**Ready-to-fly 2.5 inch FPV quadcopter**

**Who and why**
- Hobby pilots who fly freestyle in gardens and parks, by first-person video. Model shops sell it to them ready to fly.
- They crash often, so it must survive knocks and go back in the air quickly.

**Ratings**
- Propellers: 2.5 inch (63.5 mm)
- Supply: 7.4 V, 150 W at full throttle
- Thrust on a freshly charged pack: 1.2 N a rotor

**Targets**
- Volume: 5,000 a year
- Swept envelope, with pack and aerials: within 170 x 155 x 35 mm
- Mass ready to fly: under 95 g
- Full thrust at 7.4 V: at least 3.5 times the weight
- Hard freestyle flight: at least 3.5 minutes a pack
- A 50 N push up or down at any motor breaks nothing
- Pack, camera and aerials stay attached in a 100 g shock
- Camera angle: the pilot can set it from 20 to 30 degrees up

**Must fit**
- Two-cell 550 mAh packs that pilots already own: 66.5 x 17 x 15.5 mm, 30 g, XT30 power plug, three-way JST XH balance plug
- 14 x 14 mm FPV cameras with an M2 thread in the middle of each side
- Market spares: motors with four M2 threads on a 9 mm circle, and flight boards with M2 mounting on a 25.5 mm square
- USB micro-B service lead, plug body 10.6 x 8.5 mm, usable without dismantling

**Radio**
- Video at 5.8 GHz, no more than 25 mW; control at 2.4 GHz

**Use and service**
- Outdoors, dry, 0 to 35 °C; lands on grass and concrete
- Pack changed without tools
- Propellers changed in the field with simple hand tools

---

**What the numbers ask**

At the 95 g limit the aircraft weighs 0.93 N. Thrust of 3.5 times that is 3.3 N, or 0.82 N a rotor. In flight, though, 1.2 N of thrust hardly loads a frame. The 50 N push at a motor is forty times larger, so the crash sizes the structure.

**Fitting a pack and a camera between four discs**

A square layout with motors 72 mm apart would be more compact. Its discs would reach to 4.3 mm from the centreline, where a 14 mm camera needs 7 and the pack 8.5. Lifting the pack over the discs brings the height close to 35 mm and still leaves the camera in the way.

So I move the motors apart sideways only, to x ±44 and y ±36. The discs then end 12.3 mm from the centreline. The pack sits at propeller height with 3.8 mm to spare each side, and an 18 mm camera housing has 3.3. A square of 88 mm would also fit the envelope, but it lengthens each arm by 5.4 mm, which takes most of the arms' margin, as shown next.

**The plate that takes the crash**

One flat plate carries everything. Each arm is 7.4 x 2 mm, and its weakest section lies 37 mm from the motor, where the curve into the side ear begins. Its section modulus is 7.4 x 2² / 6 = 4.9 mm³, so 50 N gives 50 x 37 / 4.9 = about 380 MPa. Woven glass-epoxy typically bears about 450, but is guaranteed to only about 345 across its weave. A 5.5 mm arm would see about 500 MPa, and the longer arm of the 88 mm square about 430.

Carbon laminate is the obvious rival. It is stiffer and stronger, but a glass arm takes up more energy before it breaks, by my estimate 0.29 J against 0.23. Glass-epoxy also insulates, which matters with the board's bare solder joints less than 2.5 mm above it, and it can be drilled and routed on a circuit-board line. The price is a softer arm that rings at about 150 Hz, which the flight controller must filter.

A second, lighter plate, the deck, carries the pack. It is 1.5 mm phenolic laminate on four posts 8 mm high. In a 100 g shock the 30 g pack pushes with 29 N. Spread over the 49 mm span that is 29 x 49 / 8 = 180 N mm, or 27 MPa in the 17.6 mm wide middle.

The posts are turned aluminium, 3.6 mm in diameter, with an M2 screw in each end. The 8 mm holds the board on its grommets, the radio modules hung under the deck, and two retaining nuts that end 0.6 mm below it.

**Rotor drive**

For 0.9 N from a 63.5 mm disc, momentum theory gives √(0.9 / (2 x 1.225 x 0.00317)) = 10.8 m/s through the disc. I estimate that the propeller needs 5.8 mN m at 38,500 rpm.

A 5,000 rpm/V motor would run at only 37,000 rpm unloaded on 7.4 V. I buy 1103 outrunners of 7,500 rpm/V with the 9 mm foot. They are rated at 6 mN m and 5 A, with a 10 mN m peak, so continuous full throttle leaves almost no torque margin. The 1.2 N on a full pack asks for about 5.8 x 1.2 / 0.9 = 7.7 mN m, which is for bursts only. Two 1.5 x 4 x 2 mm bearings carry the rotor, and a clip below the lower one holds it down against thrust. At 1.2 N the arm sees under 10 MPa.

The propellers are polycarbonate mouldings, two of each hand. They push onto the 1.5 mm shaft, where four small ribs are sized by the shaft itself. That grip alone isn't enough: the loosest one, when warm, should hold only about 11 mN m against the 10 mN m peak. The hub therefore also has two 2.2 mm holes over the bell's M2 threads. A propeller thrown off at full speed can cut someone, so two M2 x 6 screws hold each one there, 1.5 mm deep in the bell. The outer blade is 1.0 to 1.1 mm thick, as thin as this mould fills. I reckon that costs a tenth of the thrust.

**Soft parts where it hits**

Four bumpers, a camera cage and a rear support are moulded in TPU. That makes 30,000 soft pieces a year, too many to print.

- The bumpers cover the arm ends and serve as feet. Their soles are 2 mm deep, so the lowest screw heads stay 0.4 mm off the ground.
- The cage hooks under the plate's nose and closes round the front posts. The camera turns on two M2 screws through its cheeks, whose squeeze holds the angle.
- The rear support sits on the rear posts. It holds the XT30, the balance plug and both aerials, so the plugs don't pull on solder joints.

**Board, leads and the USB plug**

One 30 mm board holds the flight controller and four speed controllers. It lies on silicone grommets on the 25.5 mm square, turned 45 degrees so that its socket faces out beside the front right arm. There a 10.6 mm plug body passes the soft eye round the post by only 0.1 mm, and the deck's shoulder by 0.3.

Three leads run along the top of each arm. The front right set shifts sideways to leave the plug free. A 12 mm window in the plate lets air reach the board's underside.

Full throttle draws 4 x 5 A = 20 A. The XT30 bears 15 A steadily and 30 A at peak, so full throttle is for bursts. The video transmitter and receiver are taped under the deck.

**Building and mending it**

Press nuts and board screws go into the plate first, then the bumpers and motors. The board goes down on its grommets and its motor leads are soldered. The camera goes into its cage and the cage onto the nose. The rear support follows with its power leads, then the deck with the radios, the propellers with their screws, and the pack.

A bumper comes off once the two motor screws that it hooks over are out. The power leads run through the rear support's wall, so changing that piece means unsoldering them. A closed wall holds the plug better but slows repair, so the choice is still to be made: the wall needs slots for the leads, or the buyer must agree to soldering.

**Check against the brief**

- Envelope: met, 152 x 137 x 30 mm, and about 1 mm higher with the pack's strap. The video aerial is the rearmost point, just beyond the propellers.
- Mass: to be weighed. I estimate between 81 and 91 g, and about 2 g more for the strap. That may leave only 2 g, so I allow 93 in the sums below.
- Thrust: 4 x 0.9 / 0.91 = 4.0 times the weight by calculation; to be tested. On a full pack 1.2 N is missed by the same estimates: 44,500 rpm takes 5.9 V and the losses (7.4 - 5.13) x 1.2 / 0.9 = 3.0 V, together 8.9 V against 8.4. A more efficient propeller or a stronger motor is needed.
- Power: met, 20 A x 7.4 V = 148 W, in bursts.
- Flight time: four fifths of 550 mAh at a mean of 6 A lasts 4.4 minutes; to be tested, since the mean current is my assumption.
- 50 N at a motor: not shown for the arm. It has about 16% in hand at its root on the typical strength, but even with the weave turned to follow the arms, one diagonal pair lies across it. The laminate must be certified above 380 MPa along both pairs, or the arms widened. Missed for the motor's small bearings: a push on the bell goes through them, and by handbook rule they bear only about 17 N along the shaft. The bell needs a stop that takes the load first.
- 100 g shock: missed for the pack, to be tested for camera and aerials. The pack is held only by a 15 x 43 mm hook-and-loop pad, and its tail overhangs the pad by 19 mm, so peeling is the risk. A loose pack can hit someone or meet a propeller, so a strap round pack and deck must hold it too. Its way has to be worked out: it can pass between the front and rear propellers, but there the tapes of the two radio modules leave only 3.8 mm under the deck, and leads cross that gap 0.65 mm below it.
- Camera angle: met, 15 to 35 degrees between stops. At 20 degrees the cage's mouth hides the lowest edge of the glass, so the picture is to be tested.
- Pack, camera, motor and board fits: met at their mounting sizes. A spare board whose USB socket sits elsewhere may not line up with the gap beside the arm.
- USB: to be tested with a full-size plug, which has only 0.1 mm to the soft eye.
- Radio: met for both bands, and for 25 mW at the transmitter's output. The dipole's gain makes that about 41 mW e.i.r.p., so the buyer must say which the limit means; if radiated, the output must fall to 15 mW.
- Pack change: met as to tools; two plugs and the pad need none, nor must the strap, once drawn. Each further pack needs a loop pad of its own. Whether the soft sleeve holds its plug against the pull is to be tested.
- Propeller change: to be tested. Pushing one on takes some tens of newtons, with a pin through the plate's 4.5 mm hole to back the shaft. Pulling one off, once its two screws are out, loads the small bearings as much, unless the bell is held.
- 35 °C: to be tested. I estimate a rise of 40 K in the motors and 55 K on the board, both in moving air. In still air the board would overheat, so the motors must not run under load on a bench. The flight controller therefore watches the speed controllers' temperatures. When the hottest passes 100 °C, it holds all four motors to half thrust together, since cutting back one alone would tip the aircraft over. That is 10 K above the 90 °C I expect on the hottest day, and half thrust is still twice the weight. Tests have to confirm that the limit stays clear of normal flight, and a spare board needs the same setting.
- 0 °C and landing: to be tested. A cold pack gives less voltage, and on concrete the 0.4 mm under the screw heads may close, which would ask for deeper soles.
- Volume: five moulds, routed plates and turned posts suit 5,000 a year; not costed.

Two other weak spots remain. The propellers reach far beyond the bumpers and hit first. The centre of mass lies about 3 mm behind the rotors' centre, so the rear pair carries about 54% of the weight.

**The pack: not yet safe to sell**

The model below still has a pack without a strap, which holds up its release.

design.py (build123d, millimetres) builds the pieces and their assembly, and ends with product, the parts list, where each made piece names the folder of its shop programs. Its other words: bodies: what moves as one, the first standing still; joins: how the copies of a body hold; joints: a tree, each at 0 in the pose drawn; holds_by: the pair that keeps a setting, or hand, or load; stops: copies that meet at the end of a range; cables: drawn only; order: each copy with the way it comes from, and how far; show: about six seconds of the product at work; yearly: how many are made in a year; spec: the ratings, loads, sizes and flows of such a product; drives: what moves each axis; balances: it walks, flies, swims or balances. Part 1 of 2:

FILE: design.py
"""2.5 inch FPV quadcopter. The nose points to -y, so the aircraft's right side is -x."""
from math import cos, radians, sin, tan

from build123d import *


ON_FLOOR = (Align.CENTER, Align.CENTER, Align.MIN)
HANGING = (Align.CENTER, Align.CENTER, Align.MAX)

# Screws: M2 throughout
M2, M2_PITCH, M2_CLEAR = 2.0, 0.4, 2.2
HEAD_D, HEAD_H, HEAD_KEY = 3.5, 1.1, 1.3
HEAD_ROOM_D, HEAD_ROOM_DEEP = 3.7, 1.3
FLAT_HEAD_D = 3.8  # countersunk under the pack
LOW_HEAD_D, LOW_HEAD_H = 3.8, 1.35  # under the motors
MOTOR_SCREW, POST_SCREW, BOARD_SCREW, KEEPER_SCREW, CAMERA_SCREW, PROPELLER_SCREW = 4, 5, 8, 10, 3, 6  # lengths
KEEPER_AF, KEEPER_H = 4, 1.6  # nuts over the front and rear grommets
NUT_HOLE, NUT_D, NUT_L, NUT_FLANGE_D, NUT_FLANGE_T = 3.2, 3.25, 1.9, 4.4, 0.5  # press nuts, at the mean diameter of a 3.4 knurl

# Main plate
PLATE_Z, PLATE_T = 2.0, 2.0
PLATE_TOP = PLATE_Z + PLATE_T
MOTOR_X, MOTOR_Y = 44, 36
ARM_ANGLE, ARM_W = 41, 7.4
PAD_EDGE = [(-9, ARM_W / 2, 6), (-4.8, 7.5, 3), (2, 7.5, 6), (6.2, 6.8, 1.5)]  # along the arm from the motor, across, radius
PAD_TIP = (10.1, 0, 1.5)
NOSE_EDGE = [(4.6, -35.2, 1.5), (8.7, -30.8, 1.5)]  # x, y, radius
NOSE_ROOT_X, EAR_ROOT_X, TAIL_ROOT_X = 13, 17, 10.2  # where nose, ear and tail meet the arms
ROOT_R = 2
EAR_X, EAR_W, EAR_R = 21.3, 6.4, 2
TAIL_END = (8.7, 31, 2.5)
PLATE_WINDOW, PLATE_WINDOW_R = 12, 2  # lets air reach the board's underside
MOTOR_PCD, SHAFT_RELIEF = 9, 4.5  # 11xx motor foot: four M2 on a 9 mm circle

# Posts and deck
POST_D, POST_H, POST_CHAMFER = 3.6, 8, 0.3  # knurled aluminium cores of the orange columns
POST_BORE = POST_D - 0.2  # the soft columns grip the knurl, and hold each post while its screws are turned
FRONT_POST, REAR_POST = (7.8, -21.1), (6.2, 28.3)
POSTS = [(side * x, y) for x, y in (FRONT_POST, REAR_POST) for side in (-1, 1)]
DECK_Z, DECK_T = PLATE_TOP + POST_H, 1.5
DECK_TOP = DECK_Z + DECK_T
DECK_EDGE = [(10.4, -23.7, 2.5), (10.4, -20.3, 2), (7.8, -17.7, 1.5), (8.8, -13.5, 3), (8.8, 11.8, 1.5), (10.3, 13.8, 1), TAIL_END]  # its shoulder passes the USB plug

# Bumper, in the arm's frame
BUMPER_H, BUMPER_END = 5.5, 2.8
BUMPER_EDGE = [(BUMPER_END, 8.3, 0), (6.8, 7.8, 2)]
BUMPER_TIP = (11.5, 0, 1.6)
BUMPER_UPPER_CHAMFER, BUMPER_LOWER_CHAMFER = 1.0, 1.3
BUMPER_LIP_R, BUMPER_LOBE_R, BUMPER_EYE_D = 6.7, 2.9, LOW_HEAD_D + 0.2

# Motor, 1103 outrunner
FOOT_D, FOOT_H, FOOT_EDGE_R = 3.3, 2, 0.5
BASE_HUB_D, BASE_HUB_H, STATOR_SEAT_D, TUBE_D, TUBE_TOP = 6.6, 2.4, 5.8, 5, 7.2
BEARING_D, BEARING_W, BEARING_RING_D, BEARING_STEP_D, BEARING_Z = 4, 2, 2.3, 3.2, 1.2  # 681X-ZZ, 1.5 x 4 x 2
STATOR_D, STATOR_H, STATOR_Z, TEETH = 11, 3, 3.6, 9
YOKE_D, TOOTH_W, SHOE_T, SHOE_ANGLE = 6.2, 1, 0.45, 30
COIL_FROM, COIL_WIRE, COIL_DEPTHS = 3.2, 0.4, (0.6, 0.75, 0.9, 0.9)
BELL_D, RING_T, RING_Z, RING_H = 14.4, 0.5, 3.2, 4
MAGNETS, MAGNET_T, MAGNET_H, MAGNET_ANGLE = 12, 1, 3.4, 24
CAP_SPIGOT, CAP_RIM_W, CAP_RIM_H, CAP_CHAMFER, CAP_UNDERSIDE = 0.4, 1.2, 1, 0.5, 7.8
CAP_HUB_D, CAP_HUB_Z, SEAT_Z = 7.4, 9, 10
SPOKES, SPOKE_W, SPOKE_ANGLE = 5, 1, -14
SCALLOP_R, SCALLOP_DEEP = 1.6, 0.35  # the rim dips where each spoke meets it
SHAFT_D, SHAFT_FROM, SHAFT_TO = 1.5, 0.2, 13.4
WASHER_D, WASHER_T, CLIP_D, CLIP_T, CLIP_GROOVE_D = 2.3, 0.3, 2.8, 0.3, 1.1
MOUNT_PITCH = 5  # T-mount: two M2, 5 apart, beside the 1.5 shaft

# Propeller
HUB_D, HUB_H, HUB_STRAIGHT, HUB_DRAFT = 8.9, 4.5, 2.4, 1
HUB_BORE, HUB_GRIP, HUB_LEAD_IN = SHAFT_D - 0.1, 2.8, 0.3  # push-on seat for the 1.5 shaft, between the ribs' crests, pin-gauged to +-0.05
HUB_RIBS, HUB_RIB_W, HUB_RIB_ANGLE, HUB_FLUTE_D = 4, 0.2, 45, SHAFT_D + 0.2  # half-round crush ribs, which the shaft sizes as it goes in
HUB_MOUTH, HUB_HOLE = SHAFT_D + 0.1, M2_CLEAR
BLADES, BLADE_ANGLE, BLADE_ROOT_R = 3, 31, 0.3
BLADE_CAMBER, BLADE_LAND = 0.04, 0.3  # round nose and thin tail; the outer blade is as thin as polycarbonate fills in this mould
BLADE = [  # radius; leading edge across, up; trailing edge across, up; thickness
    (2.5, 3.0, 3.6, -2.6, 1.2, 1.4),
    (7, 3.4, 3.5, -4.2, 1.0, 1.2),
    (11, 4.1, 3.4, -4.7, 1.0, 1.2),
    (15, 4.4, 3.2, -4.5, 1.2, 1.2),
    (20, 4.3, 2.9, -3.7, 1.3, 1.1),
    (25, 3.2, 2.6, -3.2, 1.4, 1.1),
    (28.5, 2.1, 2.3, -3.0, 1.5, 1.1),
    (30.6, 1.1, 2.1, -3.0, 1.5, 1.1),
    (31.6, 0.0, 1.9, -3.0, 1.5, 1.0)]
AEROFOIL = [(0, 0), (0.03, 0.55), (0.1, 0.9), (0.3, 1), (0.6, 1), (0.85, 0.75), (1, 0)]  # share of the chord, share of the thickness
CCW_POSE, CW_POSE = -19, -99

# Camera cage; u runs along the camera's axis from its pivot, v square to it
TILT, TILT_RANGE = 30, (15, 35)
PIVOT_Y, PIVOT_Z = -32.1, 13.65
CAMERA_PLANE = Plane((0, PIVOT_Y, PIVOT_Z), x_dir=(1, 0, 0), z_dir=(0, -cos(radians(TILT)), sin(radians(TILT))))
CAGE_W, CAGE_CORNER, CAGE_FACE, CAGE_BACK_Y, CAGE_LENGTH = 18, 2.8, 10.5, -23.8, 30
CAGE_DRAFT = 0.6
ROOM_CORNER, ROOM_FRONT, ROOM_SILL = 3.3, 8.9, 1  # the lens's room; its corners are shoulders for the case at the lowest tilt
BAY_CEILING, BAY_CORNER, BAY_FRONT = 7.7, 0.6, 4.1  # the bay in which a 14 x 14 case tilts
MOUTH_D, THROAT_D, MOUTH_DEEP = 16, 11.6, 1.3
CHIN_EDGE = [(CAGE_W / 2, -32.2), (5.5, -36.5)]
CHIN_Z, CHIN_LEAN, CHIN_RISE, CHIN_LEAD_IN = 0.8, 34, 4.6, 1.2
LUG_R, LUG_BLEND, LUG_RAMP = 2.6, 1.5, 40  # closed eyes; the ramp on their inner side spreads the cheeks as the camera passes
PIVOT_BOSS_R = 2.6
CHEEK_WINDOWS = [  # y, z
    [(-33, 17.6), (-36.1, 19.6), (-39.6, 13.3), (-37.7, 11.8), (-34.2, 13.6)],
    [(-25.9, 15.6), (-29.4, 17.6), (-28.3, 12.9), (-26.6, 12.8)],
    [(-24.8, 7.5), (-29.2, 11), (-35.5, 9.8), (-31.8, 5.9)]]

# Camera: nano size, 14 x 14
CAMERA_W, CASE_R, CASE_FRONT, CASE_BACK = 14, 1, 2.4, -3.8
CAMERA_THREAD, COVER_W, COVER_H, COVER_BACK = 3, 10, 9.9, -6.6
CAMERA_SOCKET_AT = (-2.6, -2)
LENS_THREAD_D, LENS_HOLDER_D, LENS_D, LENS_FROM, LENS_FRONT = 8, 9.4, 11.2, 5.4, 8.9  # M8 lens
GLASS_D, GLASS_RISE, GLASS_SEAT = 9.6, 1.2, 1
# The lens's rim meets the cage's floor and ceiling at the ends of its tilt
ROOM_FLOOR, ROOM_CEILING = (LENS_FRONT * sin(radians(end - TILT)) + way * LENS_D / 2 * cos(radians(end - TILT)) for end, way in zip(TILT_RANGE, (-1, 1)))

# Flight board, turned 45 degrees, so that a USB plug reaches it beside the front right arm; pads in the board's own x and y
BOARD_W, BOARD_T, BOARD_TURN = 30, 1.0, 45
BOARD_PITCH, BOARD_HOLE, BOARD_SLOT, BOARD_CORNER = 25.5, 3, 2.4, 19.3  # whoop pattern, 25.5 x 25.5
USB_Y, TONGUE_W, TONGUE_L, TONGUE_R = -1.4, 9.4, 1.5, 0.6  # the micro-B socket stands out on a tongue, so that a plug's 10.6 x 8.5 body is clear of deck and post
GROMMET_D, GROMMET_H, GROMMET_FOOT, GROMMET_BORE = 4.6, 5.8, 2.5, 1.7
BOARD_Z = PLATE_TOP + GROMMET_FOOT
BOARD_PLACE = Pos(0, 0, BOARD_Z) * Rot(0, 0, BOARD_TURN)
PAD_ROW, FRONT_LEFT_SHIFT = 13.6, 0.6
WIDE_PADS = [(x, PAD_ROW) for x in (-8.3, -5.2, -2.1)]
CLOSE_PADS = [(-PAD_ROW, y) for y in (9.1, 6.8, 4.5)]
MOTOR_PADS = [CLOSE_PADS, [(FRONT_LEFT_SHIFT - x, -y) for x, y in WIDE_PADS], [(-x, -y) for x, y in CLOSE_PADS], WIDE_PADS]
POWER_PADS = {"plus": (13.1, 2.4), "minus": (13.1, 7.2)}
CAMERA_PADS = [(-PAD_ROW - 0.3, y) for y in (-7.1, -8.3, -9.5)]  # 5 V, ground, video
SOCKET_AT = (-4.2, -12.9)  # for the radio loom
BEAD_L, BEAD_W, BEAD_H = 2.1, 1.7, 1
RELIEF_BEAD = (3.8, 1.8, 1.2)  # sealant over the camera's joints takes the bending of its leads
MOTOR_WIRE, POWER_WIRE, SIGNAL_WIRE, COAX, WIRE_PITCH = 1.4, 2.2, 0.6, 0.8, 1.45
USB_SWERVE = 2.4  # the front right motor's leads leave their arm at its rear edge, beside the USB plug

# JST SUR plugs, 0.8 pitch, of camera and radio loom
SUR_PITCH, SUR_PLUG_L, SUR_PLUG_H, SUR_PLUG_IN, SUR_GRIP = 0.8, 3.2, 1.2, 2, 0.04
SUR_SOCKET, LOOM_WAYS, CAMERA_WAYS = (7, 2.6, 1.75), 6, 3

# XT30 power plug, on edge behind the frame, so that the pack's half stands free beyond the pack's tail
XT30_W, XT30_H, XT30_PITCH, XT30_PIN = 5.2, 10.2, 5, 2
XT30_X, XT30_Y, XT30_Z = 1.2, 33.5, 8
XT30_L, XT30_SHROUD, XT30_WALL, XT30_GRIP, XT30_CUP = 9.5, 5, 0.6, 5, 2.6
XT30_GROOVE_Y, XT30_GROOVE_W, XT30_GROOVE_DEEP = 1.2, 2, 0.4
XT30_PLACE = Pos(XT30_X, XT30_Y, XT30_Z) * Rot(90, 0, 0)
SHRINK_D, SHRINK_L = 2.7, 4.5  # heat-shrink over each cup and its lead

# Rear support
COLUMN_D, SUPPORT_DRAFT, SUPPORT_WALL, SUPPORT_FLOOR, SUPPORT_R, WEB_WIDTHS = 5, 0.6, 1.2, 1, 0.8, (2.4, 4.2)
HOLDER_FROM, SLEEVE_TO, POCKET_TO = TAIL_END[1] + 0.1, 40, 37  # it bears on the ends of plate and deck when a plug is pushed in
SLEEVE_SQUEEZE, POCKET_SQUEEZE, POCKET_LEAD_IN = 0.1, 0.15, 0.5  # a side
BALANCE_PLUG, BALANCE_PITCH = (4, 7.5, 9.8), 2.5  # JST XH, 3 pins
BALANCE_X, BALANCE_Y = XT30_X + XT30_W / 2 + SUPPORT_WALL + BALANCE_PLUG[0] / 2, HOLDER_FROM + SUPPORT_WALL
WING_EDGE = [(REAR_POST[0], 26.4, 0), (11.6, 24.8, 1), (14.2, 23, 0.8), (18.2, 28.2, 0.8), (12.6, 31.6, 1), (REAR_POST[0], 31.6, 0)]
WING_H, STRAP_W = 4, 2

# Aerials: splayed from the support's wing, 9 and more from pack, plugs, leads and each other, 7 under the propeller
STEM_D, STEM_BORE, STEM_TAIL, AERIAL_Z = 2.2, 2, 4, PLATE_TOP + WING_H / 2
AERIAL_SEATS = [(10.7, 28, 16), (14.6, 26.8, 38)]  # video, receiver: x, y, degrees from straight aft
AERIAL_PLACES = [Pos(x, y, AERIAL_Z) * Rot(0, 0, -splay) * Rot(-90, 0, 0) for x, y, splay in AERIAL_SEATS]
VIDEO_AERIAL, RECEIVER_AERIAL = (17, STEM_D, 26), (4, 3, 11)  # stem, radiator's diameter and length: half a wave at 5.8 GHz; at 2.4 a quarter wave, 31, wound to a helix

# Under the deck
TAPE_T, THERMAL_TAPE_T, MODULE_BOARD_T, MODULE_SHIELD_T = 0.5, 0.25, 0.8, 1
VIDEO_SIZE, VIDEO_SHIELD, VIDEO_AT = (13, 14), (10, 10), (0, 6)
RECEIVER_SIZE, RECEIVER_SHIELD, RECEIVER_AT = (10, 10), (7, 6), (0, -7.8)
LOOM_TURN = (2.4, 1.9, 2.8)  # the loom's bight beside the board: along the edge, outward, up

# Pack: 2S 550 mAh
PAD_W, PAD_FROM, PAD_TO, PAD_T = 15, -18, 25, 0.6  # each half of the hook-and-loop pad
PACK_W, PACK_H, PACK_L, PACK_Y = 17, 15.5, 66.5, -22.5
PACK_EDGE_R, PACK_NOSE_R, PACK_TAIL_R, WRAP_T = 1.3, 1.5, 5, 0.25
PACK_Z, PACK_TAIL = DECK_TOP + 2 * PAD_T + PACK_H / 2, PACK_Y + PACK_L
WRAP_OPENING, SEAM_W, SEAM_DEEP, SEAM_FROM, SEAM_TO = (11.6, 10.4), 1, 0.12, 3.5, 61
CELL_L, CELL_GAP, END_TAPE_T, TAB_BOARD = 58.5, 0.5, 1.2, (13, 1, 11)

# Front right, front left, rear left, rear right: side, end, sense of turning
CORNERS = [(-1, -1, 1), (1, -1, -1), (1, 1, 1), (-1, 1, -1)]
ARM_PLACES = [Pos(sx * MOTOR_X, sy * MOTOR_Y) * Rot(0, 0, sy * (ARM_ANGLE if sx > 0 else 180 - ARM_ANGLE)) for sx, sy, _ in CORNERS]
STATOR_PLACES = [arm * Pos(0, 0, PLATE_TOP) for arm in ARM_PLACES]
ROTOR_PLACES = [Pos(sx * MOTOR_X, sy * MOTOR_Y, PLATE_TOP) * Rot(0, 0, CCW_POSE if sense > 0 else CW_POSE) for sx, sy, sense in CORNERS]
FOOT_XY = MOTOR_PCD / 2 * cos(radians(45))
INNER_FEET, OUTER_FEET = ([(way * FOOT_XY, side * FOOT_XY) for side in (-1, 1)] for way in (-1, 1))
BOARD_CORNERS = [(sx * BOARD_PITCH / 2, sy * BOARD_PITCH / 2) for sx, sy, _ in CORNERS]


def moved(place, x, y, z=0):
    """A point of a placed piece, in the product's frame."""
    return tuple(round(v, 3) for v in (place * Pos(x, y, z)).position)


GROMMETS = [moved(BOARD_PLACE, x, y)[:2] for x, y in BOARD_CORNERS]
MOTOR_HOLES = [moved(arm, x, y)[:2] for arm in ARM_PLACES for x, y in INNER_FEET + OUTER_FEET]


def rounded_outline(corners):
    """A face through corners (x, y, radius)."""
    with BuildSketch(mode=Mode.PRIVATE) as sketch:
        with BuildLine():
            Polyline([c[:2] for c in corners], close=True)
        make_face()
        for x, y, radius in corners:
            if radius:
                fillet(sketch.vertices().sort_by_distance((x, y, 0))[0], radius)
    face = sketch.sketch.face()
    return face if face.normal_at().Z > 0 else -face


def both_sides(half):
    """The corners of one side, and then their mirror images in x."""
    return half + [(-c[0], *c[1:]) for c in reversed(half)]


def both_edges(edge, tip):
    """The corners of one edge of an arm, its tip, and then the other edge."""
    return edge + [tip] + [(x, -y, r) for x, y, r in reversed(edge)]


def octagon(width, height, corner):
    x, y = width / 2, height / 2
    return rounded_outline(both_sides([(x - corner, -y, 0), (x, corner - y, 0), (x, y - corner, 0), (x - corner, y, 0)]))


def plate_outline():
    slope, half = tan(radians(ARM_ANGLE)), ARM_W / 2 / cos(radians(ARM_ANGLE))

    def root(x, edge):
        return MOTOR_Y - (MOTOR_X - x) * slope + edge * half

    def pad(arm):
        return [(*moved(arm, x, -y)[:2], r) for x, y, r in both_edges(PAD_EDGE, PAD_TIP)]

    ear = [(EAR_ROOT_X, -root(EAR_ROOT_X, -1), ROOT_R), (EAR_X, -EAR_W / 2, EAR_R), (EAR_X, EAR_W / 2, EAR_R), (EAR_ROOT_X, root(EAR_ROOT_X, -1), ROOT_R)]
    nose = NOSE_EDGE + [(NOSE_ROOT_X, -root(NOSE_ROOT_X, 1), ROOT_R)]
    tail = [(TAIL_ROOT_X, root(TAIL_ROOT_X, 1), ROOT_R), TAIL_END]
    return rounded_outline(both_sides(nose + pad(ARM_PLACES[1]) + ear + pad(ARM_PLACES[2]) + tail))


def make_main_plate():
    outline = plate_outline()
    with BuildPart() as plate:
        with BuildSketch():
            add(outline)
            RectangleRounded(PLATE_WINDOW, PLATE_WINDOW, PLATE_WINDOW_R, rotation=BOARD_TURN, mode=Mode.SUBTRACT)
        extrude(amount=PLATE_T)
        with Locations(*ARM_PLACES):
            Hole(SHAFT_RELIEF / 2)
        with Locations(*MOTOR_HOLES, *POSTS):
            Hole(M2_CLEAR / 2)
        with Locations(*GROMMETS):
            Hole(NUT_HOLE / 2)
    return plate.part


def make_deck():
    outline = rounded_outline(both_sides(DECK_EDGE))
    with BuildPart() as deck:
        extrude(outline, DECK_T)
        with Locations(*[(x, y, DECK_T) for x, y in POSTS]):
            CounterSinkHole(M2_CLEAR / 2, FLAT_HEAD_D / 2, counter_sink_angle=90)
    return deck.part


def make_post():
    with BuildPart() as post:
        Cylinder(POST_D / 2, POST_H, align=ON_FLOOR)  # straight knurl
        chamfer(post.edges().filter_by(GeomType.CIRCLE), POST_CHAMFER)
        Hole(M2 / 2)  # tapped M2 right through
    return post.part


def bumper_pocket():
    """The room that the arm's end takes in the bumper."""
    with BuildPart(mode=Mode.PRIVATE) as pocket:
        with BuildSketch(Plane.XY.offset(PLATE_Z)):
            add(rounded_outline(both_edges([(-CAGE_LENGTH, PAD_EDGE[2][1], 0)] + PAD_EDGE[2:], PAD_TIP)))
        extrude(amount=PLATE_T)
    return pocket.part


def make_bumper():
    outline, pocket = rounded_outline(both_edges(BUMPER_EDGE, BUMPER_TIP)), bumper_pocket()
    with BuildPart() as bumper:
        extrude(outline, BUMPER_H)
        for level, size in ((-1, BUMPER_UPPER_CHAMFER), (0, BUMPER_LOWER_CHAMFER)):
            chamfer([e for e in bumper.edges().group_by(Axis.Z)[level] if e.center().X > BUMPER_END + 0.1], size)
        with Locations((0, 0, PLATE_TOP)):
            Cylinder(BUMPER_LIP_R, BUMPER_H, align=ON_FLOOR, mode=Mode.SUBTRACT)
        add(pocket, mode=Mode.SUBTRACT)
        with Locations(*OUTER_FEET):  # the sole hooks over the heads of two motor screws
            Cylinder(BUMPER_LOBE_R, PLATE_Z, align=ON_FLOOR)
            Cylinder(BUMPER_EYE_D / 2, PLATE_Z, align=ON_FLOOR, mode=Mode.SUBTRACT)
    return bumper.part


def blade_point(station, s, off=0):
    """A point on a blade's section at a share of its chord, off its camber line."""
    radius, lead_y, lead_z, trail_y, trail_z, _ = station
    chord = lead_y - trail_y
    return Vector(radius, lead_y - s * chord, lead_z + s * (trail_z - lead_z) + 4 * BLADE_CAMBER * chord * s * (1 - s) + off)


def blade_curve(station, side):
    """A section's back (side 1) or its face (-1)."""
    points = [blade_point(station, s, side * (BLADE_LAND + share * (station[-1] - BLADE_LAND)) / 2) for s, share in AEROFOIL]
    return Edge.make_spline(points, parameters=[s ** 0.7 for s, _ in AEROFOIL])


def blade_section(station):
    back, face = blade_curve(station, 1), blade_curve(station, -1)
    return Face(Wire([back, Edge.make_line(back @ 1, face @ 1), face, Edge.make_line(face @ 0, back @ 0)]))


def make_propeller_ccw():
    with BuildPart(mode=Mode.PRIVATE) as blade:
        loft([blade_section(station) for station in BLADE])
    with BuildPart() as propeller:
        Cylinder(HUB_D / 2, HUB_STRAIGHT, align=ON_FLOOR)
        extrude(propeller.faces().sort_by(Axis.Z)[-1], HUB_H - HUB_STRAIGHT, taper=HUB_DRAFT)
        with PolarLocations(0, BLADES, BLADE_ANGLE):
            add(blade.part)
        fillet(propeller.edges(Select.NEW), BLADE_ROOT_R)
        with BuildSketch():  # the shaft's seat
            Circle(HUB_FLUTE_D / 2)
            with PolarLocations(HUB_BORE / 2, HUB_RIBS, HUB_RIB_ANGLE):
                SlotOverall(HUB_FLUTE_D, HUB_RIB_W, align=(Align.MIN, Align.CENTER), mode=Mode.SUBTRACT)
        extrude(amount=HUB_LEAD_IN + HUB_GRIP, mode=Mode.SUBTRACT)
        Cone(HUB_BORE / 2 + HUB_LEAD_IN, HUB_BORE / 2, HUB_LEAD_IN, align=ON_FLOOR, mode=Mode.SUBTRACT)
        with Locations((0, 0, HUB_LEAD_IN + HUB_GRIP)):
            Cylinder(HUB_MOUTH / 2, HUB_H, align=ON_FLOOR, mode=Mode.SUBTRACT)
        with GridLocations(MOUNT_PITCH, 0, 2, 1):
            Hole(HUB_HOLE / 2)
    return propeller.part


def make_propeller_cw():
    other_hand = make_propeller_ccw()
    with BuildPart() as propeller:
        mirror(other_hand, about=Plane.YZ)
    return propeller.part


def cage_room():
    """The lens's room and the case's bay in the cage, open and widening toward the rear."""
    slope = tan(radians(CAGE_DRAFT))

    def sections(ceiling, corner, *places):
        middle, height = Pos(0, (ceiling + ROOM_FLOOR) / 2), ceiling - ROOM_FLOOR
        return [CAMERA_PLANE.offset(u) * middle * octagon(CAMERA_W - 2 * u * slope, height + 2 * (ROOM_FRONT - u) * slope, corner) for u in places]

    lens_room, bay = sections(ROOM_CEILING, ROOM_CORNER, ROOM_FRONT, BAY_FRONT), sections(BAY_CEILING, BAY_CORNER, BAY_FRONT, -2 * CAGE_LENGTH)
    with BuildPart(mode=Mode.PRIVATE) as room:
        loft(lens_room, ruled=True)
        loft(bay, ruled=True)
    return room.part


def chin_pocket():
    """The room that the plate's nose takes in the chin, with a lead-in on the lip."""
    nose, lip = rounded_outline(both_sides(NOSE_EDGE + [(NOSE_EDGE[1][0], CAGE_LENGTH, 0)])), CHIN_EDGE[0][1]
    drop = CHIN_LEAD_IN * tan(radians(TILT))
    side = Plane.YZ * rounded_outline([(y, z, 0) for y, z in ((CHIN_EDGE[1][1], PLATE_TOP), (CHIN_EDGE[1][1], PLATE_Z), (lip - CHIN_LEAD_IN, PLATE_Z), (lip, PLATE_Z - drop),
                                                              (CAGE_LENGTH, PLATE_Z - drop), (CAGE_LENGTH, PLATE_TOP))])
    with BuildPart(mode=Mode.PRIVATE) as pocket:
        extrude(nose, PLATE_TOP)
        extrude(side, CAGE_W, both=True, mode=Mode.INTERSECT)
    return pocket.part


def make_camera_cage():
    half, (post_x, post_y) = CAGE_W / 2, FRONT_POST
    grown = 2 * CAGE_LENGTH * tan(radians(CAGE_DRAFT))
    ends = [CAMERA_PLANE.offset(CAGE_FACE) * octagon(CAGE_W, CAGE_W, CAGE_CORNER), CAMERA_PLANE.offset(CAGE_FACE - CAGE_LENGTH) * octagon(CAGE_W, CAGE_W + grown, CAGE_CORNER)]
    chin = rounded_outline(both_sides([(x, y, 0) for x, y in CHIN_EDGE]))
    skirt = Pos(0, 0, PLATE_TOP) * rounded_outline(both_sides([(half, CAGE_BACK_Y, 0)] + [(x, y, 0) for x, y in CHIN_EDGE]))
    room, pocket = cage_room(), chin_pocket()
    ramp = radians(LUG_RAMP)
    ramp_x, ramp_y = post_x - LUG_R * cos(ramp), post_y - LUG_R * sin(ramp)
    root_y = ramp_y - (post_x - ramp_x) / tan(ramp)
    with BuildSketch(Plane.XY.offset(PLATE_TOP), mode=Mode.PRIVATE) as lugs:
        with Locations(FRONT_POST):
            Circle(LUG_R)
        Polygon((ramp_x, ramp_y), (post_x, root_y), (half, root_y), (half, post_y), (post_x, post_y), align=None)
        fillet(lugs.vertices().sort_by_distance((half, post_y - LUG_R, 0))[0], LUG_BLEND)
        mirror(about=Plane.YZ)
    with BuildPart() as cage:
        loft(ends, ruled=True)  # the hood
        split(bisect_by=Plane.XZ.offset(-CAGE_BACK_Y), keep=Keep.TOP)
        split(bisect_by=Plane.XY.offset(PLATE_TOP), keep=Keep.TOP)
        extrude(skirt, CHIN_RISE / cos(radians(CHIN_LEAN)), dir=(0, -sin(radians(CHIN_LEAN)), cos(radians(CHIN_LEAN))))
        extrude(Pos(0, 0, CHIN_Z) * chin, PLATE_TOP - CHIN_Z)
        add(room, mode=Mode.SUBTRACT)
        extrude(lugs.sketch, POST_H)
        add(pocket, mode=Mode.SUBTRACT)
        with Locations((0, CHIN_EDGE[0][1], PLATE_TOP)):  # the floor ends in a land
            Box(CAMERA_W - 2 * BAY_CORNER, 2 * LUG_R, ROOM_SILL, align=(Align.CENTER, Align.MIN, Align.MIN), mode=Mode.SUBTRACT)
        with Locations(CAMERA_PLANE.offset(CAGE_FACE)):
            Cone(THROAT_D / 2, MOUTH_D / 2, MOUTH_DEEP, align=HANGING, mode=Mode.SUBTRACT)
            Cylinder(THROAT_D / 2, CAGE_FACE - ROOM_FRONT, align=HANGING, mode=Mode.SUBTRACT)
        with BuildSketch(Plane.YZ.offset(half)) as windows:
            for window in CHEEK_WINDOWS:
                add(rounded_outline([(y, z, 0) for y, z in window]))
            with Locations((PIVOT_Y, PIVOT_Z)):
                Circle(PIVOT_BOSS_R, mode=Mode.SUBTRACT)
                Circle(M2_CLEAR / 2)
        cheek = half - CAMERA_W / 2 + BAY_CORNER
        extrude(windows.sketch, -cheek, mode=Mode.SUBTRACT)
        extrude(Pos(cheek - CAGE_W, 0, 0) * windows.sketch, -cheek, mode=Mode.SUBTRACT)
        with Locations(*[Plane((side * half, PIVOT_Y, PIVOT_Z), z_dir=(side, 0, 0)) for side in (-1, 1)]):
            Cylinder(HEAD_ROOM_D / 2, HEAD_ROOM_DEEP, align=HANGING, mode=Mode.SUBTRACT)
        with Locations(*[(x, y, PLATE_TOP) for x, y in POSTS[:2]]):
            Cylinder(POST_BORE / 2, POST_H, align=ON_FLOOR, mode=Mode.SUBTRACT)
    return cage.part


def xt30_section(inset=0):
    """The XT30's outline; its bevelled end keeps it from going in the wrong way round."""
    x, y = XT30_W / 2 - inset, XT30_H / 2 - inset
    return rounded_outline(both_sides([(x - 1.2, -y, 0), (x, 1.2 - y, 0), (x, y, 0.3)]))


def plug_rooms():
    """The sleeve for the XT30, with a barb in each of its grooves and a hole for each lead, and the pocket for the balance plug; open to the rear."""
    sleeve, side = XT30_PLACE * xt30_section(SLEEVE_SQUEEZE), XT30_W / 2 - SLEEVE_SQUEEZE
    crest, groove = XT30_W / 2 - XT30_GROOVE_DEEP, XT30_Y + XT30_GROOVE_Y
    width, _, height = BALANCE_PLUG
    with BuildPart(mode=Mode.PRIVATE) as rooms:
        extrude(sleeve, SLEEVE_TO - XT30_Y, dir=(0, 1, 0))
        with BuildSketch(Plane.XY.offset(XT30_Z)):
            with Locations((XT30_X, groove)):
                for way in (-1, 1):
                    add(rounded_outline([(way * side, 0, 0), (way * crest, 0, 0), (way * crest, XT30_GROOVE_W / 2, 0), (way * side, XT30_GROOVE_W, 0)]))
        extrude(amount=XT30_H / 2, both=True, mode=Mode.SUBTRACT)
        with Locations(XT30_PLACE):
            with GridLocations(0, XT30_PITCH, 1, 2):
                Cylinder(SHRINK_D / 2 + 0.1, XT30_Y - HOLDER_FROM + SUPPORT_WALL, align=ON_FLOOR)
        with BuildSketch(Plane.XY.offset(XT30_Z)):
            tight, mouth = width / 2 - POCKET_SQUEEZE, POCKET_TO - 2 * POCKET_LEAD_IN
            with Locations((BALANCE_X, 0)):
                add(rounded_outline(both_sides([(tight, BALANCE_Y, 0), (tight, mouth, 0), (width / 2 + POCKET_SQUEEZE, POCKET_TO, 0)])))
        extrude(amount=height / 2 + 0.1, both=True)
    return rooms.part


def aerial_seat(strap):
    """The room of an aerial's stem along z: it lies on two saddles, open above, and under the strap between them, open below."""
    with BuildPart(mode=Mode.PRIVATE) as seat:
        with BuildSketch():
            Circle(STEM_BORE / 2)
            Rectangle(STEM_BORE, WING_H, align=(Align.CENTER, Align.MIN if strap else Align.MAX))
        extrude(amount=STRAP_W / 2 if strap else STEM_TAIL, both=True)
        if not strap:
            Box(2 * WING_H, 2 * WING_H, STRAP_W, mode=Mode.SUBTRACT)
    return seat.part


def make_rear_support():
    lean = POST_H * tan(radians(SUPPORT_DRAFT))
    right, between, left = XT30_X - XT30_W / 2 - SUPPORT_WALL, BALANCE_X - BALANCE_PLUG[0] / 2 - POCKET_SQUEEZE, BALANCE_X + BALANCE_PLUG[0] / 2 + SUPPORT_WALL
    holder = Pos(0, 0, PLATE_TOP) * rounded_outline([(right, HOLDER_FROM, SUPPORT_R), (left, HOLDER_FROM, SUPPORT_R), (left, POCKET_TO, 0), (between, POCKET_TO, 0), (between, SLEEVE_TO, 0), (right, SLEEVE_TO, 0)])
    wing, rooms, seats = Pos(0, 0, PLATE_TOP) * rounded_outline(WING_EDGE), plug_rooms(), [aerial_seat(strap) for strap in (False, True)]
    with BuildPart() as support:
        extrude(holder, XT30_Z + XT30_H / 2 + SUPPORT_FLOOR - PLATE_TOP, taper=SUPPORT_DRAFT)
        extrude(holder, XT30_Z - XT30_H / 2 - SUPPORT_FLOOR - PLATE_TOP)
        with BuildSketch(Plane.XY.offset(PLATE_TOP)):  # a web from each column
            for post, x, width in zip(POSTS[2:], (right + SUPPORT_WALL + 0.1, REAR_POST[0]), WEB_WIDTHS):
                SlotCenterPoint((Vector(post) + (x, BALANCE_Y)) / 2, post, width)
        extrude(amount=POST_H, taper=SUPPORT_DRAFT)
        extrude(wing, WING_H, taper=SUPPORT_DRAFT)
        with Locations(*[(x, y, PLATE_TOP) for x, y in POSTS[2:]]):
            Cone(COLUMN_D / 2 + lean, COLUMN_D / 2, POST_H, align=ON_FLOOR)
            Cylinder(POST_BORE / 2, POST_H, align=ON_FLOOR, mode=Mode.SUBTRACT)
        add(rooms, mode=Mode.SUBTRACT)
        with Locations(*AERIAL_PLACES):
            add(seats, mode=Mode.SUBTRACT)
    return support.part


def make_flight_board():
    with BuildPart() as board:
        with BuildSketch() as outline:
            Rectangle(BOARD_W, BOARD_W)
            with Locations((-BOARD_W / 2, USB_Y)):
                Rectangle(2 * TONGUE_L, TONGUE_W)
            fillet(outline.vertices().filter_by_position(Axis.Y, USB_Y - TONGUE_W, USB_Y + TONGUE_W), TONGUE_R)
            Rectangle(2 * BOARD_CORNER, 2 * BOARD_CORNER, rotation=45, mode=Mode.INTERSECT)
            with PolarLocations(BOARD_PITCH / 2 / cos(radians(45)), 4, 45):
                Circle(BOARD_HOLE / 2, mode=Mode.SUBTRACT)
                Rectangle(BOARD_HOLE, BOARD_SLOT, align=(Align.MIN, Align.CENTER), mode=Mode.SUBTRACT)
        extrude(amount=BOARD_T)
    return board.part


# Bought: the motor


def make_motor_base():
    with BuildPart() as base:
        with BuildSketch() as cross:
            for angle in (45, 135):
                SlotCenterToCenter(MOTOR_PCD, FOOT_D, rotation=angle)
            fillet([v for v in cross.vertices() if Vector(v).length < BASE_HUB_D / 2], FOOT_D / 2)
        extrude(amount=FOOT_H)
        fillet(base.edges().group_by(Axis.Z)[-1], FOOT_EDGE_R)
        for diameter, height in ((BASE_HUB_D, BASE_HUB_H), (STATOR_SEAT_D, STATOR_Z), (TUBE_D, TUBE_TOP)):
            Cylinder(diameter / 2, height, align=ON_FLOOR)
        Hole(BEARING_STEP_D / 2)
        Cylinder(BEARING_D / 2, BEARING_Z + BEARING_W, align=ON_FLOOR, mode=Mode.SUBTRACT)
        with Locations((0, 0, TUBE_TOP)):
            Cylinder(BEARING_D / 2, BEARING_W, align=HANGING, mode=Mode.SUBTRACT)
        with Locations(*INNER_FEET, *OUTER_FEET):
            Hole(M2 / 2)
    return base.part


def sector(inner, outer, angle):
    """A piece of a ring about +x."""
    reach = 2 * outer
    with BuildSketch(mode=Mode.PRIVATE) as sketch:
        Circle(outer)
        Circle(inner, mode=Mode.SUBTRACT)
        Polygon((0, 0), (reach, -reach * tan(radians(angle / 2))), (reach, reach * tan(radians(angle / 2))), align=None, mode=Mode.INTERSECT)
    return sketch.sketch


def make_motor_stator():
    shoe = sector(STATOR_D / 2 - SHOE_T, STATOR_D / 2, SHOE_ANGLE)
    with BuildPart() as stator:
        with BuildSketch(Plane.XY.offset(STATOR_Z)):
            Circle(YOKE_D / 2)
            with PolarLocations(0, TEETH):
                Rectangle((STATOR_D - SHOE_T) / 2, TOOTH_W, align=(Align.MIN, Align.CENTER))
                add(shoe)
            Circle(TUBE_D / 2, mode=Mode.SUBTRACT)
        extrude(amount=STATOR_H)
    return stator.part


def make_motor_winding():
    with BuildPart(mode=Mode.PRIVATE) as coil:
        for turn, depth in enumerate(COIL_DEPTHS):
            with BuildSketch(Plane.YZ.offset(COIL_FROM + turn * COIL_WIRE)):
                with Locations((0, STATOR_Z + STATOR_H / 2)):
                    RectangleRounded(TOOTH_W + 2 * depth, STATOR_H + 2 * depth, depth)
                    Rectangle(TOOTH_W, STATOR_H, mode=Mode.SUBTRACT)
            extrude(amount=COIL_WIRE)
    with BuildPart() as winding:
        with BuildSketch(Plane.XY.offset(STATOR_Z - 2 * COIL_WIRE)):  # the wire's way from tooth to tooth
            Circle(COIL_FROM + COIL_WIRE / 2)
            Circle(COIL_FROM - COIL_WIRE / 2, mode=Mode.SUBTRACT)
        extrude(amount=COIL_WIRE)
        with PolarLocations(0, TEETH):
            add(coil.part)
    return winding.part


def ring(outer, inner, height, z=0):
    with BuildPart() as part:
        with BuildSketch(Plane.XY.offset(z)):
            Circle(outer / 2)
            Circle(inner / 2, mode=Mode.SUBTRACT)
        extrude(amount=height)
    return part.part


def make_motor_bearing_outer():
    return ring(BEARING_D, BEARING_RING_D + 0.1, BEARING_W)


def make_motor_bearing_inner():
    return ring(BEARING_RING_D, SHAFT_D, BEARING_W)


def make_motor_flux_ring():
    return ring(BELL_D, BELL_D - 2 * RING_T, RING_H, RING_Z)


def make_motor_washer():
    return ring(WASHER_D, SHAFT_D, WASHER_T, BEARING_Z - WASHER_T)


def make_motor_clip():
    with BuildPart() as clip:
        with BuildSketch(Plane.XY.offset(BEARING_Z - WASHER_T - CLIP_T)):
            Circle(CLIP_D / 2)
            Circle(CLIP_GROOVE_D / 2, mode=Mode.SUBTRACT)
            Rectangle(CLIP_D, 0.8 * CLIP_GROOVE_D, align=(Align.MIN, Align.CENTER), mode=Mode.SUBTRACT)
        extrude(amount=CLIP_T)
    return clip.part


def make_motor_magnet():
    back = BELL_D / 2 - RING_T
    with BuildPart() as magnet:
        extrude(Pos(0, 0, RING_Z + RING_H - CAP_SPIGOT - MAGNET_H) * sector(back - MAGNET_T, back, MAGNET_ANGLE), MAGNET_H)
    return magnet.part


def make_motor_bell():
    rim, hub, ring_top = BELL_D / 2, CAP_HUB_D / 2, RING_Z + RING_H
    top, inside = ring_top + CAP_RIM_H, rim - CAP_RIM_W
    with BuildPart() as bell:
        with BuildSketch(Plane.XZ):
            Polygon((SHAFT_D / 2, TUBE_TOP), (BEARING_RING_D / 2, TUBE_TOP), (BEARING_RING_D / 2, CAP_UNDERSIDE), (hub, CAP_UNDERSIDE), (inside, ring_top + CAP_SPIGOT),
                    (inside, ring_top - CAP_SPIGOT), (rim - RING_T, ring_top - CAP_SPIGOT), (rim - RING_T, ring_top), (rim, ring_top), (rim, top - CAP_CHAMFER),
                    (rim - CAP_CHAMFER, top), (inside, top), (hub, CAP_HUB_Z), (hub, SEAT_Z), (SHAFT_D / 2, SEAT_Z), align=None)
        revolve(axis=Axis.Z)
        with BuildSketch() as vents:
            Circle(inside - 0.05)
            Circle(hub + 0.05, mode=Mode.SUBTRACT)
            with PolarLocations(0, SPOKES, SPOKE_ANGLE):
                Rectangle(rim, SPOKE_W, align=(Align.MIN, Align.CENTER), mode=Mode.SUBTRACT)
            fillet(vents.vertices(), SPOKE_W / 2)
        extrude(amount=SEAT_Z, mode=Mode.SUBTRACT)
        with PolarLocations(rim - CAP_CHAMFER, SPOKES, SPOKE_ANGLE):
            with Locations((0, 0, top + SCALLOP_R - SCALLOP_DEEP)):
                Cylinder(SCALLOP_R, 2 * CAP_CHAMFER + 0.4, rotation=(0, 90, 0), mode=Mode.SUBTRACT)
        with GridLocations(MOUNT_PITCH, 0, 2, 1):
            Hole(M2 / 2)
    return bell.part


def make_motor_shaft():
    with BuildPart() as shaft:
        with Locations((0, 0, SHAFT_FROM)):
            Cylinder(SHAFT_D / 2, SHAFT_TO - SHAFT_FROM, align=ON_FLOOR)
        chamfer(shaft.edges().group_by(Axis.Z)[-1], 0.3)
        with BuildSketch(Plane.XY.offset(BEARING_Z - WASHER_T - CLIP_T)):
            Circle(SHAFT_D)
            Circle(CLIP_GROOVE_D / 2, mode=Mode.SUBTRACT)
        extrude(amount=CLIP_T, mode=Mode.SUBTRACT)
    return shaft.part


# Bought: camera, radio, power


def sur_plug(ways, less=0):
    """From its nose along -z; a rib on one edge keys it."""
    with BuildPart() as plug:
        Box((ways + 1) * SUR_PITCH, SUR_PLUG_H - less, SUR_PLUG_L, align=HANGING)
        with Locations(((ways + 1) * SUR_PITCH / 2, 0)):
            Box(SUR_PITCH / 2, SUR_PLUG_H / 3, SUR_PLUG_L, align=(Align.CENTER, Align.MIN, Align.MAX))
    return plug.part


def make_loom_socket():
    """Its mouth is at z = 0."""
    (width, depth, height), room = SUR_SOCKET, sur_plug(LOOM_WAYS, SUR_GRIP)
    with BuildPart() as socket:
        Box(width, height, depth, align=ON_FLOOR)
        with Locations((0, 0, SUR_PLUG_IN)):
            add(room, mode=Mode.SUBTRACT)
    return socket.part


def make_camera_case():
    room = sur_plug(CAMERA_WAYS, SUR_GRIP)
    with BuildPart() as case:
        with BuildSketch(Plane.XY.offset(CASE_BACK)):
            RectangleRounded(CAMERA_W, CAMERA_W, CASE_R)
        extrude(amount=CASE_FRONT - CASE_BACK)
        Box(COVER_W, COVER_H, -COVER_BACK, align=HANGING)
        Cylinder(LENS_HOLDER_D / 2, LENS_FROM, align=ON_FLOOR)
        with Locations((*CAMERA_SOCKET_AT, COVER_BACK + SUR_PLUG_IN)):
            add(room, mode=Mode.SUBTRACT)
        with Locations((0, 0, LENS_FROM)):
            Cylinder(LENS_THREAD_D / 2, LENS_FROM + 1, align=HANGING, mode=Mode.SUBTRACT)
        with Locations(*[Plane((side * CAMERA_W / 2, 0, 0), z_dir=(side, 0, 0)) for side in (-1, 1)]):
            Hole(M2 / 2, CAMERA_THREAD - 0.1)
    return case.part


def make_camera_lens():
    with BuildPart() as lens:
        with Locations((0, 0, LENS_FROM)):
            Cylinder(LENS_D / 2, LENS_FRONT - LENS_FROM, align=ON_FLOOR)
        chamfer(lens.edges().group_by(Axis.Z)[0], (LENS_D - LENS_HOLDER_D) / 2)
        Cylinder(LENS_THREAD_D / 2, LENS_FROM, align=ON_FLOOR)
        with Locations((0, 0, LENS_FRONT)):
            CounterBoreHole(LENS_THREAD_D / 4, GLASS_D / 2, GLASS_SEAT)
    return lens.part


def make_camera_glass():
    with BuildPart() as glass:
        with BuildSketch(Plane.XZ):
            with BuildLine():
                Polyline((0, LENS_FRONT + GLASS_RISE), (0, LENS_FRONT - GLASS_SEAT), (GLASS_D / 2, LENS_FRONT - GLASS_SEAT), (GLASS_D / 2, LENS_FRONT))
                TangentArc((0, LENS_FRONT + GLASS_RISE), (GLASS_D / 2, LENS_FRONT), tangent=(1, 0))
            make_face()
        revolve(axis=Axis.Z)
    return glass.part


def slab(width, length, height):
    with BuildPart() as part:
        with BuildSketch():
            RectangleRounded(width, length, 0.5)
        extrude(amount=height)
    return part.part


def radio_module(size, shield):
    """A small board that hangs from z = 0, its shield can below."""
    with BuildPart() as module:
        Box(*size, MODULE_BOARD_T, align=HANGING)
        Box(*shield, MODULE_BOARD_T + MODULE_SHIELD_T, align=HANGING)
    return module.part


def aerial(stem, radiator_d, radiator):
    """In a stiff plastic tube, along z from the middle of its seat."""
    with BuildPart() as part:
        Cylinder(radiator_d / 2, stem + radiator, align=ON_FLOOR)
        fillet(part.edges().group_by(Axis.Z)[-1], radiator_d / 3)
        with Locations((0, 0, -STEM_TAIL)):
            Cylinder(STEM_D / 2, STEM_TAIL + stem, align=ON_FLOOR)
    return part.part


def make_cup_sleeve():
    with BuildPart() as sleeve:
        Cylinder(SHRINK_D / 2, SHRINK_L, align=ON_FLOOR)
        with Locations((0, 0, SHRINK_L)):
            CounterBoreHole(XT30_PIN / 2 - 0.02, POWER_WIRE / 2, SHRINK_L - XT30_CUP)
    return sleeve.part


def make_power_plug():
    outside, inside = xt30_section(), xt30_section(XT30_WALL)
    with BuildPart() as plug:
        extrude(outside, -XT30_L)
        extrude(Pos(0, 0, -XT30_L) * inside, XT30_SHROUD, mode=Mode.SUBTRACT)
        with Locations((0, 0, -XT30_GROOVE_Y)):
            with GridLocations(XT30_W, 0, 2, 1):
                Box(2 * XT30_GROOVE_DEEP, 2 * XT30_H, XT30_GROOVE_W, align=HANGING, mode=Mode.SUBTRACT)
        with Locations((0, 0, XT30_CUP)):
            with GridLocations(0, XT30_PITCH, 1, 2):
                Cylinder(XT30_PIN / 2, XT30_CUP + XT30_L - 1, align=HANGING)
    return plug.part


def make_pack_plug():
    outside, inside = xt30_section(), xt30_section(XT30_WALL)
    with BuildPart() as plug:
        extrude(outside, -XT30_GRIP)
        extrude(inside, XT30_SHROUD - 0.2)
        with GridLocations(0, XT30_PITCH, 1, 2):
            Cylinder(XT30_PIN / 2, XT30_GRIP + XT30_CUP, align=HANGING)
            Cylinder(XT30_PIN / 2, XT30_SHROUD, align=ON_FLOOR, mode=Mode.SUBTRACT)
    return plug.part


def pack_body(inset):
    """The pack from its front end toward +y, about its middle."""
    half = PACK_H / 2 - inset
    ends = [(inset, PACK_NOSE_R - inset), (PACK_L - inset, PACK_TAIL_R - inset)]
    side = Plane.YZ * rounded_outline([(y, -half, r) for y, r in ends] + [(y, half, r) for y, r in reversed(ends)])
    with BuildPart(mode=Mode.PRIVATE) as body:
        extrude(side, PACK_W / 2 - inset, both=True)
        fillet(body.edges().group_by(Axis.X)[0] + body.edges().group_by(Axis.X)[-1], PACK_EDGE_R - inset)
    return body.part


def make_pack_wrap():
    outside, inside = pack_body(0), pack_body(WRAP_T)
    with BuildPart() as wrap:
        add(outside)
        add(inside, mode=Mode.SUBTRACT)
        with BuildSketch(Plane.XZ.offset(1)):
            Ellipse(WRAP_OPENING[0] / 2, WRAP_OPENING[1] / 2)
        extrude(amount=-PACK_L - 2, mode=Mode.SUBTRACT)
        with BuildSketch(Plane.XZ.offset(-SEAM_FROM)):  # the wrap sinks in between the cells
            with PolarLocations(PACK_W / 2, 2):
                Polygon((-SEAM_DEEP, 0), (SEAM_DEEP, -SEAM_W), (SEAM_DEEP, SEAM_W), align=None)
        extrude(amount=SEAM_FROM - SEAM_TO, mode=Mode.SUBTRACT)
    return wrap.part


def make_pack_cell():
    with BuildPart() as cell:
        with BuildSketch(Plane.XZ.offset(-WRAP_T - END_TAPE_T)):
            RectangleRounded(PACK_W - 2 * WRAP_T, (PACK_H - CELL_GAP) / 2 - WRAP_T, PACK_EDGE_R)
        extrude(amount=-CELL_L)
    return cell.part


def make_pack_end_tape():
    with BuildPart() as tape:
        with BuildSketch(Plane.XZ.offset(-WRAP_T)):
            RectangleRounded(PACK_W - 2 * PACK_NOSE_R, PACK_H - 2 * PACK_NOSE_R, 1)
        extrude(amount=-END_TAPE_T)
    return tape.part

def make_pack_tab_board():
    with BuildPart() as board:
        with Locations((0, WRAP_T + END_TAPE_T + CELL_L)):
            Box(*TAB_BOARD, align=(Align.CENTER, Align.MIN, Align.CENTER))
    return board.part


def make_balance_plug():
    with BuildPart() as plug:
        Box(*BALANCE_PLUG, align=(Align.CENTER, Align.MIN, Align.CENTER))
        with Locations(*[(0, 0, k * BALANCE_PITCH) for k in (-1, 0, 1)]):
            Box(1, BALANCE_PLUG[1], 1, mode=Mode.SUBTRACT)
    return plug.part


def make_grommet():
    with BuildPart() as grommet:
        Cylinder(GROMMET_D / 2, GROMMET_H, align=ON_FLOOR)
        fillet(grommet.edges().filter_by(GeomType.CIRCLE), 0.3)
        with BuildSketch(Plane.XY.offset(GROMMET_FOOT)):
            Circle(GROMMET_D)
            Circle(BOARD_HOLE / 2, mode=Mode.SUBTRACT)
        extrude(amount=BOARD_T, mode=Mode.SUBTRACT)
        chamfer(grommet.edges().filter_by(GeomType.CIRCLE).filter_by_position(Axis.Z, GROMMET_FOOT + BOARD_T, GROMMET_FOOT + BOARD_T).sort_by(SortBy.RADIUS)[-1], 0.4)
        Hole(GROMMET_BORE / 2)
    return grommet.part


def make_solder_joint():
    with BuildPart() as bead:
        with BuildSketch():
            SlotOverall(BEAD_L, BEAD_W)
        extrude(amount=BEAD_H)
        fillet(bead.edges().group_by(Axis.Z)[-1], 0.6 * BEAD_H)
    return bead.part


def make_lead_relief():
    with BuildPart() as bead:
        with BuildSketch():
            SlotOverall(*RELIEF_BEAD[:2], rotation=90)
        extrude(amount=RELIEF_BEAD[2])
        fillet(bead.edges().group_by(Axis.Z)[-1], 0.6)
    return bead.part


def make_press_nut():
    with BuildPart() as nut:
        Cylinder(NUT_D / 2, NUT_L, align=ON_FLOOR)
        chamfer(nut.edges().group_by(Axis.Z)[-1], 0.2)
        Cylinder(NUT_FLANGE_D / 2, NUT_FLANGE_T, align=HANGING)
        Hole(M2 / 2)
    return nut.part


def socket_screw(length, head_d=HEAD_D, head_h=HEAD_H, crown=0.8 * HEAD_H):
    with BuildPart() as screw:
        Cylinder(head_d / 2, head_h, align=ON_FLOOR)
        fillet(screw.edges().group_by(Axis.Z)[-1], crown)
        Cylinder(M2 / 2, length, align=HANGING)
        chamfer(screw.edges().group_by(Axis.Z)[0], 0.2)
        with BuildSketch(Plane.XY.offset(head_h)):
            RegularPolygon(HEAD_KEY / 2, 6, major_radius=False)
        extrude(amount=-0.8, mode=Mode.SUBTRACT)
    return screw.part


def make_deck_screw():
    with BuildPart() as screw:
        Cone(M2 / 2, FLAT_HEAD_D / 2, (FLAT_HEAD_D - M2) / 2, align=HANGING)
        Cylinder(M2 / 2, POST_SCREW, align=HANGING)
        chamfer(screw.edges().group_by(Axis.Z)[0], 0.2)
        with BuildSketch():
            RegularPolygon(HEAD_KEY / 2, 6, major_radius=False)
        extrude(amount=-0.8, mode=Mode.SUBTRACT)
    return screw.part


def make_keeper_nut():
    with BuildPart() as nut:
        with BuildSketch():
            RegularPolygon(KEEPER_AF / 2, 6, major_radius=False, rotation=30)
        extrude(amount=KEEPER_H)
        Hole(M2 / 2)
    return nut.part


# Wiring


def cable(diameter, colour, *stations, first="frame"):
    """A wire through stations (point, direction); it starts on the body named and ends on the frame."""
    through = [[first if k == 0 else "frame", [round(v, 2) for v in point], [round(v, 3) for v in Vector(*way).normalized()]] for k, (point, way) in enumerate(stations)]
    return {"d": diameter, "finish": f"{colour} rubber", "through": through}


def on_pad(pad, diameter):
    return Vector(moved(BOARD_PLACE, *pad, BOARD_T + diameter / 2))


def motor_leads(arm, pads, swerve):
    """Three leads from under the bell, along the top of the arm and up to their pads."""
    inward, lying = -arm.x_axis.direction, PLATE_TOP + MOTOR_WIRE / 2
    ends = sorted((on_pad(pad, MOTOR_WIRE) for pad in pads), key=arm.y_axis.direction.dot)
    leads = []
    for lane, end in zip((-WIRE_PITCH, 0, WIRE_PITCH), ends):
        lift_off = Vector(moved(arm, -29, lane - swerve, lying))
        way = Vector(end.X - lift_off.X, end.Y - lift_off.Y).normalized()
        leads.append(cable(MOTOR_WIRE, "#3c4650", (moved(arm, -4.9, lane, PLATE_TOP + 2), inward), (moved(arm, -11, lane, lying), inward), (lift_off, inward),
                           (end - way * 2.6, way), (end - way * 0.5, way)))
    return leads


def camera_leads():
    """From the camera's plug, over a hump of slack for its tilt, and between the front right eye and the front grommet to the board."""
    leads = []
    for k, (pad, colour) in enumerate(zip(CAMERA_PADS, ("red", "black", "yellow"))):
        end = on_pad(pad, SIGNAL_WIRE)
        start = CAMERA_PLANE.from_local_coords((CAMERA_SOCKET_AT[0] + (k - 1) * SUR_PITCH, CAMERA_SOCKET_AT[1], COVER_BACK + SUR_PLUG_IN - SUR_PLUG_L))
        leads.append(cable(SIGNAL_WIRE, colour, (start, -CAMERA_PLANE.z_dir), ((start.X - 0.4, -23.8, PLATE_TOP + 3.8), (-0.2, 1, 0.5)), ((end.X + 0.2, -20.4, PLATE_TOP + 6), (0, 1, 0)),
                           (end, (0, 1, -0.4)), first="camera"))
    return leads


def loom_leads():
    """From the plug, round a bight beside the deck and in to the modules; the receiver's supply is looped on from the transmitter's pads."""
    (along, out, rise), outward = LOOM_TURN, -BOARD_PLACE.y_axis.direction
    rear, level = SOCKET_AT[1] - SUR_SOCKET[1] / 2 + SUR_PLUG_IN - SUR_PLUG_L, BOARD_T + SUR_SOCKET[2] / 2
    on_video, under_receiver = DECK_Z - THERMAL_TAPE_T - MODULE_SHIELD_T + SIGNAL_WIRE / 2, DECK_Z - TAPE_T - MODULE_BOARD_T - SIGNAL_WIRE / 2
    video_y, receiver_x = VIDEO_AT[1] - VIDEO_SIZE[1] / 2 + SIGNAL_WIRE, RECEIVER_SIZE[0] / 2 - SIGNAL_WIRE
    leads = []
    for k, colour in enumerate(("red", "black", "yellow", "green", "white", "blue")):
        x = SOCKET_AT[0] + (k - (LOOM_WAYS - 1) / 2) * SUR_PITCH
        bight = [(moved(BOARD_PLACE, x, rear, level), outward), (moved(BOARD_PLACE, x + along / 2, rear - out, level + rise / 2), BOARD_PLACE.x_axis.direction * along + (0, 0, rise)),
                 (moved(BOARD_PLACE, x + along, rear, level + rise), -outward)]
        if k < 4:
            lane = k * SUR_PITCH
            run = [((5.8 + lane, -6.5, on_video), (0, 1, 0)), ((3.4 + lane, video_y, on_video), (-0.5, 1, 0))]
        else:
            run = [((receiver_x, RECEIVER_AT[1] + (k - 4) * 1.2, under_receiver), (-1, 0, 0))]
            run.insert(0, (Vector(run[0][0]) + (2.6, -0.4, 0), (-1, 0.3, 0)))
        leads.append(cable(SIGNAL_WIRE, colour, *bight, *run))
    for lane, colour in ((0, "red"), (SUR_PITCH, "black")):
        leads.append(cable(SIGNAL_WIRE, colour, ((-5.4 - lane, video_y, on_video), (-0.4, -1, 0)), ((-6.4 - lane, -4, on_video - 0.3), (0, -1, -0.2)),
                           ((-receiver_x, RECEIVER_AT[1] + 1.6 - 1.5 * lane, under_receiver), (1, -0.3, 0))))
    return leads


def into_pack(x, z):
    """The last stations of a lead: in through the wrap's opening to the tab board."""
    return ((x, PACK_TAIL, z), (0, -1, 0.15)), ((x, PACK_Y + WRAP_T + END_TAPE_T + CELL_L + TAB_BOARD[1], z + 0.4), (0, -1, 0))


def power_leads():
    """The pigtail lies in a slack S, so that the board floats. With the balance plug in its pocket, the bight of its lead is too short to reach a propeller."""
    plus, minus = (on_pad(POWER_PADS[pole], POWER_WIRE) for pole in ("plus", "minus"))
    upper, lower = XT30_Z + XT30_PITCH / 2, XT30_Z - XT30_PITCH / 2
    cups, pack_cups, bare = XT30_Y - XT30_CUP, XT30_Y + XT30_L + XT30_GRIP + XT30_CUP, SHRINK_L - XT30_CUP
    fore, aft = (0, -1, 0), (0, 1, 0)
    return [
        cable(POWER_WIRE, "red", ((XT30_X, cups, upper), fore), ((XT30_X, cups - bare, upper), fore), ((4.6, 21.6, upper - 0.3), (0.75, -1, -0.1)), ((8.2, 14.6, plus.Z + 0.4), (0.1, -1, -0.15)), (plus, (-0.4, -1, -0.05))),
        cable(POWER_WIRE, "black", ((XT30_X, cups, lower), fore), ((XT30_X, cups - bare, lower), fore), ((3.6, 22.8, lower + 0.9), (0.55, -1, 0.35)), ((5, 17.8, minus.Z - 0.1), (0, -1, 0.15)), (minus, (-0.4, -1, 0))),
        cable(POWER_WIRE, "red", ((XT30_X, pack_cups, upper), aft), ((XT30_X, pack_cups + bare - 1, upper), aft), ((5, 56.4, 14), (0.5, 0, 0.85)), ((5.6, 51, 19.6), (-0.25, -1, 0.35)), *into_pack(3.2, PACK_Z - 1.2)),
        cable(POWER_WIRE, "black", ((XT30_X, pack_cups, lower), aft), ((XT30_X, pack_cups + bare, lower), aft), ((1.6, 59.4, 12), (0, 0, 1)), ((1, 53, 19.4), (0, -1, 0.4)), *into_pack(0.6, PACK_Z - 1.2)),
        *[cable(SIGNAL_WIRE, colour, ((BALANCE_X, BALANCE_Y + BALANCE_PLUG[1], XT30_Z + k * BALANCE_PITCH), aft), ((BALANCE_X - 1, 43.6 - 0.5 * k, 12 + 1.2 * k), (-0.45, 0.3, 1)),
                ((0.5, 46.2 - 0.5 * k, 16.4 + 0.7 * k), (-1, 0.15, 0.55)), *into_pack(-3.6 + 0.5 * k, PACK_Z - 2.4 + 0.7 * k))
          for k, colour in ((-1, "black"), (0, "blue"), (1, "red"))]]
